We supply fixtures to joinery, drilling and welding shops and need a horizontal toggle clamp: a hand clamp, bolted to a table, that holds work down and lies low when shut.
It sells at a low price against many rivals, so cost matters a great deal. We expect to sell 100,000 a year.

1. Hold 2 kN at the work with the spindle at its innermost setting and 800 N at its outermost, without permanent bending.
2. Take the customer's M8 spindle, with 13 mm nuts and flanged washers. The spindle must adjust fore and aft by at least 30 mm and reach at least 45 mm in front of the base.
3. Mount on our tapped plates with four M6 socket-head screws, 41 mm apart along the clamp and 28 mm across. The 10 mm heads go in from above. Clearance holes for screws and spindle follow ISO 273 medium.
4. When shut, fit within 240 mm long, 55 mm wide and 70 mm high without the spindle. Leave at least 35 mm under the arm, which lies level within 2°.
5. When open, the arm stands up at least 85° at every spindle setting and stays there unaided while work is changed.
6. Close in one stroke of one hand with no more than 200 N. Stay shut when let go, and withstand the same push on the shut handle.
7. Give a gloved hand at least 70 mm of grip and 25 mm of finger room above the table.
8. Weigh no more than 400 g.
9. Work indoors among chips, dust and damp, for several hundred strokes a day.
10. Suit the maker, a metal pressing shop. Its largest press is 110 tonnes, and assembly is by hand at a bench.

**Design reasoning**

## What the loads ask for

I size the clamp for 2,270 N at the inner spindle setting and 900 N at the outer one, about an eighth above the brief. With the inner spindle 25 mm in front of the arm's hinge and the outer one 61.5 mm, the moments are 57 and 55 N m, so one arm section serves both. For the hand I take 267 N on the grip.

The 70 mm height limit and the 70 mm grip settle the posture. An upright handle would use the whole height with its grip alone, so the handle must lie level when shut.

## Locking in one stroke

| Choice | Options | Result |
|---|---|---|
| Lock | Screw | An M8 thread moves 1.25 mm a turn; not one stroke |
| | Cam | At friction 0.1 and 20 mm radius, a self-locking cam rises 0.1 × 20 × 1.13 rad = 2.3 mm in 65°. An 85° swing on a 19 mm lever needs 26 mm |
| | **Over-centre linkage** | Large travel first, high force at the end |
| Arm | Solid bar | A 9 mm slot through 16 mm of steel means milling every arm |
| | **Folded strip** | The gap between the legs is the slot |
| Base | One bent 6 mm plate | A foot on one side only; the screws sit on both |
| | **Two angles back to back** | Feet on both sides, 6 mm upright |
| Pivots | M6 bolts | A 5 mm nut reaches 11 mm from the centre plane; the mounting screw's head starts at 9 mm |
| | **Rivets** | The head reaches 8 mm |
| Sheet | 2 mm | Arm stress rises from 162 to 243 MPa, above the 235 MPa yield |
| | 4 mm | Rivet heads reach 10 mm, and the plate steel grows from 310 to 415 g |
| | **3 mm** | Passes on all three counts |

The linkage has four pivots: A (arm on base), B (arm to handle), C (handle to links) and D (links on base). The handle has no pivot on the base. Pressing it down straightens B-C-D, pushes B forward and turns the arm down about A.

## How far past centre

Shut, C lies 0.98 mm below the line B-D. The work's reaction then presses the handle further down, onto the rear lobe of the base, and that stop holds the clamp shut.

Going past centre gives back some squeeze. B-C plus C-D exceeds B-D by 0.04 mm, which is about 0.16 mm at the outer spindle. An offset of 2 mm would give back four times as much. The 1 mm offset is still many times the 0.08 mm play in a pivot.

## Stacking the plates

Base and handle are both 6 mm thick and share the centre plane. The arm's ears and the links are 3 mm plates outside them, so every pivot has the same 3 + 6 + 3 mm stack, the same rivet and two shear planes.

Sharing a plane means that the eyes, all 7.5 mm in radius, must miss each other. A and B are 19 mm apart, which leaves 3.7 mm between the handle's lower edge and the front lobe. A notch between the base lobes lets the nose swing down; its floor is the open stop, at 94° of the arm and 65° of the handle.

## Forces through the pivots

- The line B-D passes 16.2 mm from A, so the toggle carries 2,270 × 25 / 16.2 = 3.5 kN.
- Adding the work's force, pivot A carries 5.1 kN.
- Rivet A: 5,083 / (2 × 32.4 mm²) = 79 MPa shear.
- Base at A: 5,083 / (6 × 6.42) = 132 MPa bearing, and 5,083 / (8.5 × 6) = 100 MPa across the eye.
- Arm with 900 N at the front: 900 × 46.1 mm / 256 mm³ = 162 MPa where the straight underside ends.
- Shut handle under 267 N: 267 × 64 mm / 225 mm³ = 76 MPa above the stop.
- The same push loads pivot B with 267 × 64 / 40.5 = 422 N, which gives 422 × 34 mm / 138 mm³ = 104 MPa at the hollow in the handle's back.

## Arm, feet and grip

The arm's legs are 16 mm deep and 9 mm apart, the ISO 273 medium clearance for M8. Behind the slot they step inward to straddle the 6 mm base and handle. The underside is 39.5 mm above the table.

Each foot has two 6.6 mm holes. The screw heads pass the rivet heads with 1 mm to spare. A rib pressed into the bend stiffens the angle between foot and upright.

The grip is 79 mm long and at most 22.5 mm across. Its lowest point is 31 mm above the table.

The handle's back is hollowed for the spindle's thread. Take the inner setting, 20 mm of thread above the arm, and the arm at 85°. The handle has then turned 142.6° against the arm. Measured on the handle as it lies when shut, the thread's corner comes 30.6 mm behind B and 5.5 mm below it. A plain sloping back would be only 0.4 mm below B there and would stop the arm at about 80°. The hollow is 6.5 mm below B, which leaves 1 mm.

## Making 100,000 a year

| Piece | Count | Material | Process | What it asks of the shape |
|---|---|---|---|---|
| Base half, near and far | 1 + 1 | Mild steel S235, 3 mm, zinc | Stamping | Inside bend radius of one thickness; rib in the middle, so both hands share dies |
| Bar (the arm) | 1 | Mild steel S235, 3 mm, zinc | Stamping, folded last | Symmetrical blank; room for the folding punch |
| Handle | 1 | Mild steel S235, 6 mm, zinc | Stamping, reamed holes | Rounded inner corners |
| Link | 2 | Mild steel S235, 3 mm, zinc | Stamping | Rim wider than the sheet is thick |
| Rivet | 4 | Stainless steel 304 | Cold heading | Small head, short hollow tail |
| Grip | 1 | TPE | Injection moulding | Parting in the centre plane, drafted pocket |

The handle is the heaviest cut: about 370 mm of edge, holes included, × 6 mm × 320 MPa shear strength = 710 kN, or 72 tonnes.

No catalogue parts go into the clamp. The customer adds the spindle, its nuts and washers, and the mounting screws.

## Assembly and setting the friction

1. Pin the base halves together through the pivot holes, spot weld, ream in line and plate.
2. Set the arm over the front lobe and fit rivet A.
3. Put the handle's nose between the ears and fit rivet B.
4. Lay a link on each side and fit rivets C and D.
5. Push the grip onto the barbed tang.
6. Oil the pivots, cycle the clamp and check the snap past centre.

All rivets enter from the same side. Each tail is rolled down until the outer plates rub lightly on the middle one. This takes up thickness tolerance and supplies the friction that holds the clamp open.

## Check against the brief

1. **Holding force: to be tested.** The nominal stresses above are below yield at 2,270 and 900 N. They leave out the feet: the two front screws hold down 2,270 × 73 / 48.25 = 3.4 kN, and the bending between their heads and the uprights has to be worked out before release. I expect small spots at the edge of hole A, at the arm's root and beside the front screw heads to yield and bed in at the first full load. The margin over the brief is only about an eighth.
2. **Spindle: met.** It adjusts by 36 mm and reaches 54 mm in front of the base.
3. **Mounting: met.** Four 6.6 mm holes at 41 × 28 mm, with the heads going in from above.
4. **Shut size: met.** 216.5 × 47 × 60 mm, with 39.5 mm under the arm over the spindle's whole range. Play of ±0.04 mm in each of the four pivots tilts the arm about 0.16 / 16.2 rad = 0.6° each way.
5. **Opening: met with up to 20 mm of thread above the arm, missed at the inner setting with longer thread.** The bare arm opens 94°. Because the clamp is short and low, a spindle set close in swings into the handle's back, where the hollow lets the arm pass 85°. Longer thread stops the arm sooner at the inner setting, 30 mm at about 76°; moving the spindle forward restores the angle, but the brief asks for 85° at every setting. This stays open: the buyer must say how much thread will stand above the arm. A few millimetres more than 20 can be won by cutting the handle's back lower, with its stress worked out anew. 30 mm would leave only about 3 mm of steel there, so it needs a longer arm with the slot further forward, and the loads worked out anew.
   **Staying open: missed.** Friction does it without a spring, so the hold fades as the rivets wear, and the arm can then drop on a hand. Before release the clamp needs a spring washer that keeps up the friction as the pivots wear. Its place is pivot B, where the plates turn furthest against each other. But rivet B is fast in both ears and fixes the gap between them, so the washer needs room of its own in the stack. That room and the washer's force have to be worked out, and its wear tried. The model doesn't have the washer.
6. **Closing force: to be tested.** I estimate 130 to 180 N. **Staying shut: met** by the offset and the stop. **Push on the shut handle: met**, 104 MPa at 267 N.
7. **Grip: met.** 79 mm long, with 31 mm of finger room.
8. **Mass: met.** About 350 g: 310 g of plate steel, and the rest rivets and grip.
9. **Environment and duty: to be tested.** Zinc and stainless steel resist the damp. At full outer load every stroke puts 162 MPa on the arm's root, so its fatigue life at several hundred strokes a day needs a sum, and the wear of the pivots among chips and dust a trial. Worn rivets can't be replaced singly, so a worn clamp is scrapped.
10. **Maker: met for the plates.** The heaviest cut needs 72 of 110 tonnes, and assembly is by hand with one kind of rivet. The rivets and the grip must be made elsewhere. **Cost: not costed.** Pieces, tools and bench time must be priced and compared with the rivals' clamps before tools are ordered.

design.py (build123d, millimetres) builds the pieces and their assembly, and ends with product, the parts list, where each made piece names the folder of its shop programs. Its other words: bodies: what moves as one, the first standing still; joins: how the copies of a body hold; joints: a tree, each at 0 in the pose drawn; holds_by: the pair that keeps a setting, or hand, or load; stops: copies that meet at the end of a range; loops: pins that close a linkage; order: each copy with the way it comes from, and how far; show: about six seconds of the product at work; stands: false if it is held, hung or bolted down; mounted: what a wall, door or bench holds; set: formed after fitting; yearly: how many are made in a year; spec: the ratings, loads, sizes and flows of such a product.

FILE: design.py
"""Horizontal hold-down toggle clamp, locked. Pivots: A bar on base, B bar to handle, C handle to links, D links on base."""
from math import acos, asin, atan2, degrees, dist, radians, sin, sqrt, tan

from build123d import *


SHEET = 3
HANDLE_T = 2 * SHEET
EYE_R = 7.5
PIVOT_D, PIVOT_PLAY = 6.5, 0.08  # only handle and base run on the rivets, in reamed holes

# Pivots as (x, z); C lies 1 mm (2 degrees of the handle) past the line B-D, which locks the clamp
A, B, C, D = (0, 33.5), (0, 52.5), (23.4, 36.9), (40.5, 27.5)

# Base
FRONT, REAR = A[0] - EYE_R, D[0] + EYE_R
MIDDLE = (FRONT + REAR) / 2
FOOT_W, FOOT_CORNER_R = 23.5, 4
FOOT_BEND_R = SHEET  # the least that this steel takes
BOLT_D, BOLT_ALONG, BOLT_ACROSS = 6.6, 41, 28  # ISO 273 medium clearance for M6
NOTCH_Z, NOTCH_R = 24.5, 4
NOTCH_REAR_R = 2.5
RIB_LEG, RIB_FLANK = 5, 35
RIB_R, RIB_BLEND_R = FOOT_BEND_R + SHEET, FOOT_BEND_R  # no tighter than the bend

# U-bar
REACH, BAR_Z, BAR_H = 69, 39.5, 16
SLOT = 9  # ISO 273 medium clearance for the M8 spindle that the user fits
STEP_X, STEP_ANGLE, STEP_R = -12, 17, 4.5
EAR_RISE, EAR_BLEND_R, THROAT_R = 30, 8, 8

# Handle; its lower edge stops on the rear lobe of the base
STOP_ROOM = 0.05  # for the tolerance of the blanked edges that meet at both stops
TANG_Z, TANG_H = D[1] + EYE_R + STOP_ROOM, 15
TANG_L, TANG_R = 73, 3
BARB_L, BARB_H, BARBED_BULGES = 6, 0.6, (1, 3)
BACK_SLOPE, BACK_R = 15, 4
HOLLOW, HOLLOW_R = (30, 57), 11  # in the back, for the thread of a spindle set close in when the clamp is open
CHIN_SLOPE, WAIST_R = 10, 7

# Grip
GRIP_X, GRIP_Z = 68, TANG_Z + TANG_H / 2
COLLAR_W, COLLAR_H, COLLAR_R, COLLAR_DRAFT = 9.5, 18, 1.2, 3
BULGE_DS, FIRST_BULGE, BULGE_PITCH, NECK_R = (21, 21.5, 22, 22.5, 21.5), 13, 14, 7
COLLAR_BLEND_R = 1
GRIP_L = FIRST_BULGE + (len(BULGE_DS) - 1) * BULGE_PITCH + BULGE_DS[-1] / 2 - 0.3  # less a small flat for the gate
GRIP_SQUEEZE, POCKET_DRAFT = 0.1, 0.3  # at the mouth; the draft adds to it inward
LEAD_IN, LEAD_ANGLE, VENT_DEPTH = 0.6, 20, 0.4

# Rivets
HEAD_D, HEAD_H, HEAD_EDGE = 10, 2, 0.5
STACK = HANDLE_T + 2 * SHEET
JOURNAL_D, KNURL_D, SEAT_L = PIVOT_D - PIVOT_PLAY, PIVOT_D + 0.08, 2.5
BORE_D, BORE_DEPTH, ROLL_D = 4.5, 1, 9.5

# Holding capacity with the spindle at the rear of the slot and at its front, and a hand's full push
HOLDING_N, SPINDLE_X, HAND_N = 2270, -25, 267
OUTER_N, OUTER_X = 900, SLOT / 2 + SHEET - REACH


def corner(sketch, x, y):
    return sketch.vertices().sort_by_distance((x, y, 0))[0]


def polar(centre, radius, angle):
    return Vector(centre) + Vector(radius, 0).rotate(Axis.Z, angle)


def slope(start, end):
    return degrees(atan2(end[1] - start[1], end[0] - start[0]))


def upright_outline():
    with BuildSketch() as upright:
        with Locations((FRONT, 0)):
            Rectangle(REAR - FRONT, NOTCH_Z, align=Align.MIN)
        for x, z in (A, D):
            with Locations((x, z / 2)):
                Rectangle(2 * EYE_R, z)
        with Locations(A, D):
            Circle(EYE_R)
            Circle(PIVOT_D / 2, mode=Mode.SUBTRACT)
        fillet(corner(upright, A[0] + EYE_R, NOTCH_Z), NOTCH_R)
        fillet(corner(upright, D[0] - EYE_R, NOTCH_Z), NOTCH_REAR_R)
    return upright.sketch


def foot_outline():
    with BuildSketch() as foot:
        with Locations((MIDDLE, -FOOT_W / 2)):
            Rectangle(REAR - FRONT, FOOT_W)
        fillet(foot.vertices().group_by(Axis.Y)[0], FOOT_CORNER_R)
        with Locations((MIDDLE, -BOLT_ACROSS / 2)), GridLocations(BOLT_ALONG, 0, 2, 1):
            Circle(BOLT_D / 2, mode=Mode.SUBTRACT)
    return foot.sketch


def base_angle(inset):
    """The room in the angle of the near base half, bend and rib included, from inset inside its outer skin."""
    size = 60
    crest = Plane((MIDDLE, -SHEET - RIB_LEG / 2, SHEET + RIB_LEG / 2), x_dir=(1, 0, 0), z_dir=(0, -1, -1))
    radius = RIB_R - SHEET + inset
    with BuildPart() as angle:
        with BuildSketch(Plane.YZ.offset(MIDDLE)) as section:
            with Locations((-inset, inset)):
                Rectangle(size, size, align=(Align.MAX, Align.MIN))
            fillet(corner(section, 0, 0), FOOT_BEND_R + SHEET - inset)
        extrude(amount=size, both=True)
        with BuildSketch(crest) as rib:
            apex = (0, radius / sin(radians(RIB_FLANK)) - RIB_R)
            Polygon(apex, *[polar(apex, size, side * RIB_FLANK - 90) for side in (-1, 1)], align=None)
            fillet(corner(rib, *apex), radius)
        extrude(amount=size, both=True, mode=Mode.SUBTRACT)
        fillet(angle.edges(Select.NEW), RIB_BLEND_R + SHEET - inset)
    return angle.part


def make_base_near():
    with BuildPart() as base:
        extrude(Plane.XZ * upright_outline(), FOOT_W / 3)
        extrude(foot_outline(), NOTCH_Z / 2)
        add(base_angle(0), mode=Mode.INTERSECT)
        add(base_angle(SHEET), mode=Mode.SUBTRACT)
    return base.part


def make_base_far():
    return mirror(make_base_near(), Plane.XZ)


def bar_outline():
    top = BAR_Z + BAR_H
    crown = polar(B, EYE_R, 90 + EAR_RISE)
    root = crown.X - (crown.Y - top) / tan(radians(EAR_RISE))
    throat = (-sqrt((THROAT_R + EYE_R) ** 2 - (BAR_Z - THROAT_R - A[1]) ** 2), BAR_Z - THROAT_R)
    with BuildSketch() as side:
        Polygon(A, B, (throat[0], BAR_Z), throat, align=None)
        with Locations(throat):
            Circle(THROAT_R, mode=Mode.SUBTRACT)
        with Locations((-REACH, BAR_Z)):
            Rectangle(REACH, BAR_H, align=Align.MIN)
        SlotCenterPoint((Vector(A) + Vector(B)) / 2, B, 2 * EYE_R)
        Polygon(B, crown, (root, top), align=None)
        fillet(corner(side, root, top), EAR_BLEND_R)
        with Locations(A, B):
            Circle(PIVOT_D / 2, mode=Mode.SUBTRACT)
    return side.sketch


def bar_leg():
    """The middle line of one leg, from the fold at the nose to the end of the ear."""
    wide, narrow = (SLOT + SHEET) / 2, (HANDLE_T + SHEET) / 2
    step = (wide - narrow) / tan(radians(STEP_ANGLE))
    with BuildLine() as leg:
        FilletPolyline((SLOT / 2 + SHEET - REACH, wide), (STEP_X - step, wide), (STEP_X, narrow), (EYE_R + 1, narrow), radius=STEP_R + SHEET / 2)
    return leg.wire()


def make_bar():
    leg = bar_leg()
    with BuildPart() as bar:
        with BuildSketch():
            with BuildLine():
                add([leg, leg.mirror(Plane.XZ)])
                CenterArc((leg.start_point().X, 0), (SLOT + SHEET) / 2, 90, 180)
                offset(amount=SHEET / 2, side=Side.BOTH)
            make_face()
        extrude(amount=B[1] + 2 * EYE_R)
        extrude(Plane.XZ * bar_outline(), SLOT, both=True, mode=Mode.INTERSECT)
    return bar.part


def handle_outline():
    top, end = TANG_Z + TANG_H, GRIP_X + TANG_L
    crown = polar(B, EYE_R, 90 - BACK_SLOPE)
    knee = crown.X + (crown.Y - top) / tan(radians(BACK_SLOPE))
    chin = polar(B, EYE_R, -90 - CHIN_SLOPE)
    waist = polar(chin, C[0], -CHIN_SLOPE)
    with BuildSketch() as side:
        Polygon(B, chin, waist, (C[0], TANG_Z), (end, TANG_Z), (end, top), (knee, top), crown, align=None)
        with Locations(B, C):
            Circle(EYE_R)
            Circle(PIVOT_D / 2, mode=Mode.SUBTRACT)
        with Locations(HOLLOW):
            Circle(HOLLOW_R, mode=Mode.SUBTRACT)
        fillet([corner(side, HOLLOW[0] - HOLLOW_R, HOLLOW[1]), corner(side, HOLLOW[0] + HOLLOW_R, top)], BACK_R)
        fillet([corner(side, C[0] - EYE_R, waist.Y), corner(side, C[0] + EYE_R, TANG_Z)], WAIST_R)
        fillet(side.vertices().group_by(Axis.X)[-1], TANG_R)
        with Locations(*[(GRIP_X + FIRST_BULGE + k * BULGE_PITCH, GRIP_Z) for k in BARBED_BULGES]):
            Trapezoid(TANG_H + 2 * BARB_H, BARB_L, degrees(atan2(BARB_L, BARB_H)), rotation=-90)
    return side.sketch


def make_handle():
    with BuildPart() as handle:
        extrude(Plane.XZ * handle_outline(), HANDLE_T / 2, both=True)
    return handle.part


def make_link():
    with BuildPart() as link:
        with BuildSketch():
            SlotCenterToCenter(dist(C, D), 2 * EYE_R)
            with GridLocations(dist(C, D), 0, 2, 1):
                Circle(PIVOT_D / 2, mode=Mode.SUBTRACT)
        extrude(amount=SHEET / 2, both=True)
    return link.part


def make_rivet():
    """Semi-tubular, and fast in both outer plates: knurled under the head, swelled at the tail. The tube is rolled down
    on the far plate, however thick the stack is, until the pivot turns with light friction; the solid journal doesn't swell."""
    with BuildPart() as rivet:
        with BuildSketch(Plane.XZ) as half:
            Rectangle(HEAD_D / 2, HEAD_H, align=(Align.MIN, Align.MAX))
            fillet(corner(half, HEAD_D / 2, -HEAD_H), HEAD_EDGE)
            with Locations(((ROLL_D + BORE_D) / 4, STACK)):
                Circle((ROLL_D - BORE_D) / 4)
            Rectangle(ROLL_D / 2, STACK, align=Align.MIN, mode=Mode.SUBTRACT)
            Rectangle(JOURNAL_D / 2, STACK, align=Align.MIN)
            Rectangle(KNURL_D / 2, SEAT_L, align=Align.MIN)
            with Locations((0, STACK - SEAT_L)):
                Rectangle(PIVOT_D / 2, SEAT_L, align=Align.MIN)
            with Locations((0, STACK - BORE_DEPTH)):
                Rectangle(BORE_D / 2, BORE_DEPTH, align=Align.MIN, mode=Mode.SUBTRACT)
        revolve(axis=Axis.Z)
    return rivet.part


def grip_body():
    with BuildPart() as body:
        with BuildSketch() as beads:
            for k, d in enumerate(BULGE_DS):
                with Locations((FIRST_BULGE + k * BULGE_PITCH, 0)):
                    Circle(d / 2)
            fillet([v for v in beads.vertices() if abs(v.Y) > 1], NECK_R)
            split(bisect_by=Plane.XZ)
        revolve(axis=Axis.X)
        split(bisect_by=Plane.YZ.offset(GRIP_L), keep=Keep.BOTTOM)
        with BuildSketch(Plane.YZ) as collar:
            Trapezoid(COLLAR_H, COLLAR_W / 2, 90 - COLLAR_DRAFT, rotation=90, align=(Align.CENTER, Align.MIN))
            fillet(collar.vertices().group_by(Axis.X)[0], COLLAR_R)
            mirror(about=Plane.YZ)
        extrude(amount=FIRST_BULGE)
        fillet(body.edges(Select.NEW), COLLAR_BLEND_R)
    return body.part


def grip_pocket():
    """Smaller than the tang: the soft grip stretches over it, and the barbs bite in. A groove along each side lets the air out."""
    w, h = HANDLE_T - GRIP_SQUEEZE, TANG_H - GRIP_SQUEEZE
    with BuildPart() as pocket:
        with BuildSketch(Plane.YZ):
            Rectangle(w, h)
        extrude(amount=TANG_L, taper=POCKET_DRAFT)
        with BuildSketch(Plane.YZ):
            Circle(w / 2 + VENT_DEPTH)
        extrude(amount=TANG_L)
        with BuildSketch(Plane.YZ):
            Rectangle(w + 2 * LEAD_IN, h + 2 * LEAD_IN)
        extrude(amount=4 * LEAD_IN, taper=LEAD_ANGLE)
    return pocket.part


def make_grip():
    with BuildPart() as grip:
        add(grip_body())
        add(grip_pocket(), mode=Mode.SUBTRACT)
    return grip.part


def opening():
    """Swing of bar and handle until the handle's nose lands on the floor of the notch."""
    bar = 90 + degrees(asin((A[1] - EYE_R - NOTCH_Z - STOP_ROOM) / dist(A, B)))
    b = tuple(polar(A, dist(A, B), 90 - bar))[:2]
    knee = acos((dist(B, C) ** 2 + dist(b, D) ** 2 - dist(C, D) ** 2) / (2 * dist(B, C) * dist(b, D)))
    return bar, slope(b, D) + degrees(knee) - slope(B, C)


BAR_SWING, HANDLE_SWING = opening()
OPEN = round(BAR_SWING + HANDLE_SWING, 1)
LINK_X, LINK_Y, LINK_Z = (C[0] + D[0]) / 2, (STACK - SHEET) / 2, (C[1] + D[1]) / 2

if __name__ == "__main__":
    link, rivet = make_link(), make_rivet()
    assembly = Compound(children=[
        Location() * make_base_near(),  # Base near-1
        Location() * make_base_far(),  # Base far-1
        Location() * make_bar(),  # Bar-1
        Location() * make_handle(),  # Handle-1
        *[Location((LINK_X, y, LINK_Z), (90, 0, slope(C, D))) * link for y in (-LINK_Y, LINK_Y)],  # Link
        *[Location((x, -STACK / 2, z), (-90, 0, 0)) * rivet for x, z in (A, B, C, D)],  # Rivet
        Location((GRIP_X, 0, GRIP_Z)) * make_grip(),  # Grip-1
    ])

product = {
    "name": "Horizontal toggle clamp",
    "yearly": 100000,
    "pieces": {
        "Base near": {"folder": "base_near", "material": "mild steel S235", "finish": "zinc steel"},
        "Base far": {"folder": "base_far", "material": "mild steel S235", "finish": "zinc steel"},
        "Bar": {"folder": "bar", "material": "mild steel S235", "finish": "zinc steel"},
        "Handle": {"folder": "handle", "material": "mild steel S235", "finish": "zinc steel"},
        "Link": {"folder": "link", "material": "mild steel S235", "finish": "zinc steel"},
        "Rivet": {"folder": "rivet", "material": "stainless steel 304", "finish": "stainless steel", "set": True},
        "Grip": {"folder": "grip", "material": "TPE", "finish": "#d81e45 plastic"},
    },
    "bodies": {
        "base": ["Base near-1", "Base far-1"],
        "bar": ["Bar-1", "Rivet-1", "Rivet-2"],
        "handle": ["Handle-1", "Grip-1"],
        "links": ["Link-1", "Link-2", "Rivet-3", "Rivet-4"],
    },
    "joins": [
        ["Base near-1", "Base far-1", "weld"],  # spot welded on pins through the pivot holes, which are then reamed in line
        ["Rivet-1", "Bar-1", "stake"], ["Rivet-2", "Bar-1", "stake"],
        ["Rivet-3", "Link-1", "press"], ["Rivet-4", "Link-1", "press"],  # knurled
        ["Rivet-3", "Link-2", "stake"], ["Rivet-4", "Link-2", "stake"],
        ["Grip-1", "Handle-1", "press"],  # stretched over the barbed tang
    ],
    "joints": [
        {"name": "bar", "type": "hinge", "on": "base", "moves": "bar", "at": [A[0], 0, A[1]], "axis": [0, 1, 0]},
        {"name": "handle", "type": "hinge", "on": "bar", "moves": "handle", "at": [B[0], 0, B[1]], "axis": [0, -1, 0], "range": [0, OPEN],
         "holds_by": ["Bar-1", "Handle-1"]},  # open, by the friction that the rivets are set to; shut, by the stop past centre
        {"name": "links", "type": "hinge", "on": "base", "moves": "links", "at": [D[0], 0, D[1]], "axis": [0, 1, 0]},
    ],
    "loops": [{"between": ["handle", "links"], "at": [C[0], 0, C[1]], "axis": [0, 1, 0]}],
    "stops": [{"joint": "handle", "at": end, "between": ["Handle-1", half]} for end in (0, OPEN) for half in ("Base near-1", "Base far-1")],
    "order": [
        {"put": ["Base near-1"]},
        {"put": ["Base far-1"], "from": [0, 1, 0], "travel": 30},
        {"put": ["Bar-1"], "from": [0, 0, 1], "travel": 30},
        {"put": ["Rivet-1"], "from": [0, -1, 0], "travel": 30},
        {"put": ["Handle-1"], "from": [0, 0, 1], "travel": 40},
        {"put": ["Rivet-2"], "from": [0, -1, 0], "travel": 30},
        {"put": ["Link-1"], "from": [0, -1, 0], "travel": 30},
        {"put": ["Link-2"], "from": [0, 1, 0], "travel": 30},
        {"put": ["Rivet-3", "Rivet-4"], "from": [0, -1, 0], "travel": 30},
        {"put": ["Grip-1"], "from": [1, 0, 0], "travel": TANG_L + 10},
    ],
    "show": [
        {"move": {"handle": OPEN}, "seconds": 2.5},
        {"move": {"handle": OPEN}, "seconds": 0.5},
        {"move": {"handle": 0}, "seconds": 3},
    ],
    "stands": False,
    "mounted": ["Base near-1", "Base far-1"],
    "spec": {
        "size": [217, 47, 60],
        "grams": 350,
        "mates": [["Base near-1", f"holes {BOLT_ALONG}"], ["Base far-1", f"holes {BOLT_ALONG}"], ["Bar-1", "slot for M8 spindle"]],
        "work": [{"drive": "handle", "by": "hand", "out": "bar", "travel": 94}],
        "loads": [{"on": "Bar-1", "newtons": HOLDING_N, "way": [0, 0, 1], "at": [SPINDLE_X, 0, BAR_Z]},
                  {"on": "Bar-1", "newtons": OUTER_N, "way": [0, 0, 1], "at": [OUTER_X, 0, BAR_Z]},
                  {"on": "Grip-1", "newtons": HAND_N, "way": [0, 0, -1], "at": [GRIP_X + TANG_L / 2, 0, GRIP_Z]}],
    },
}
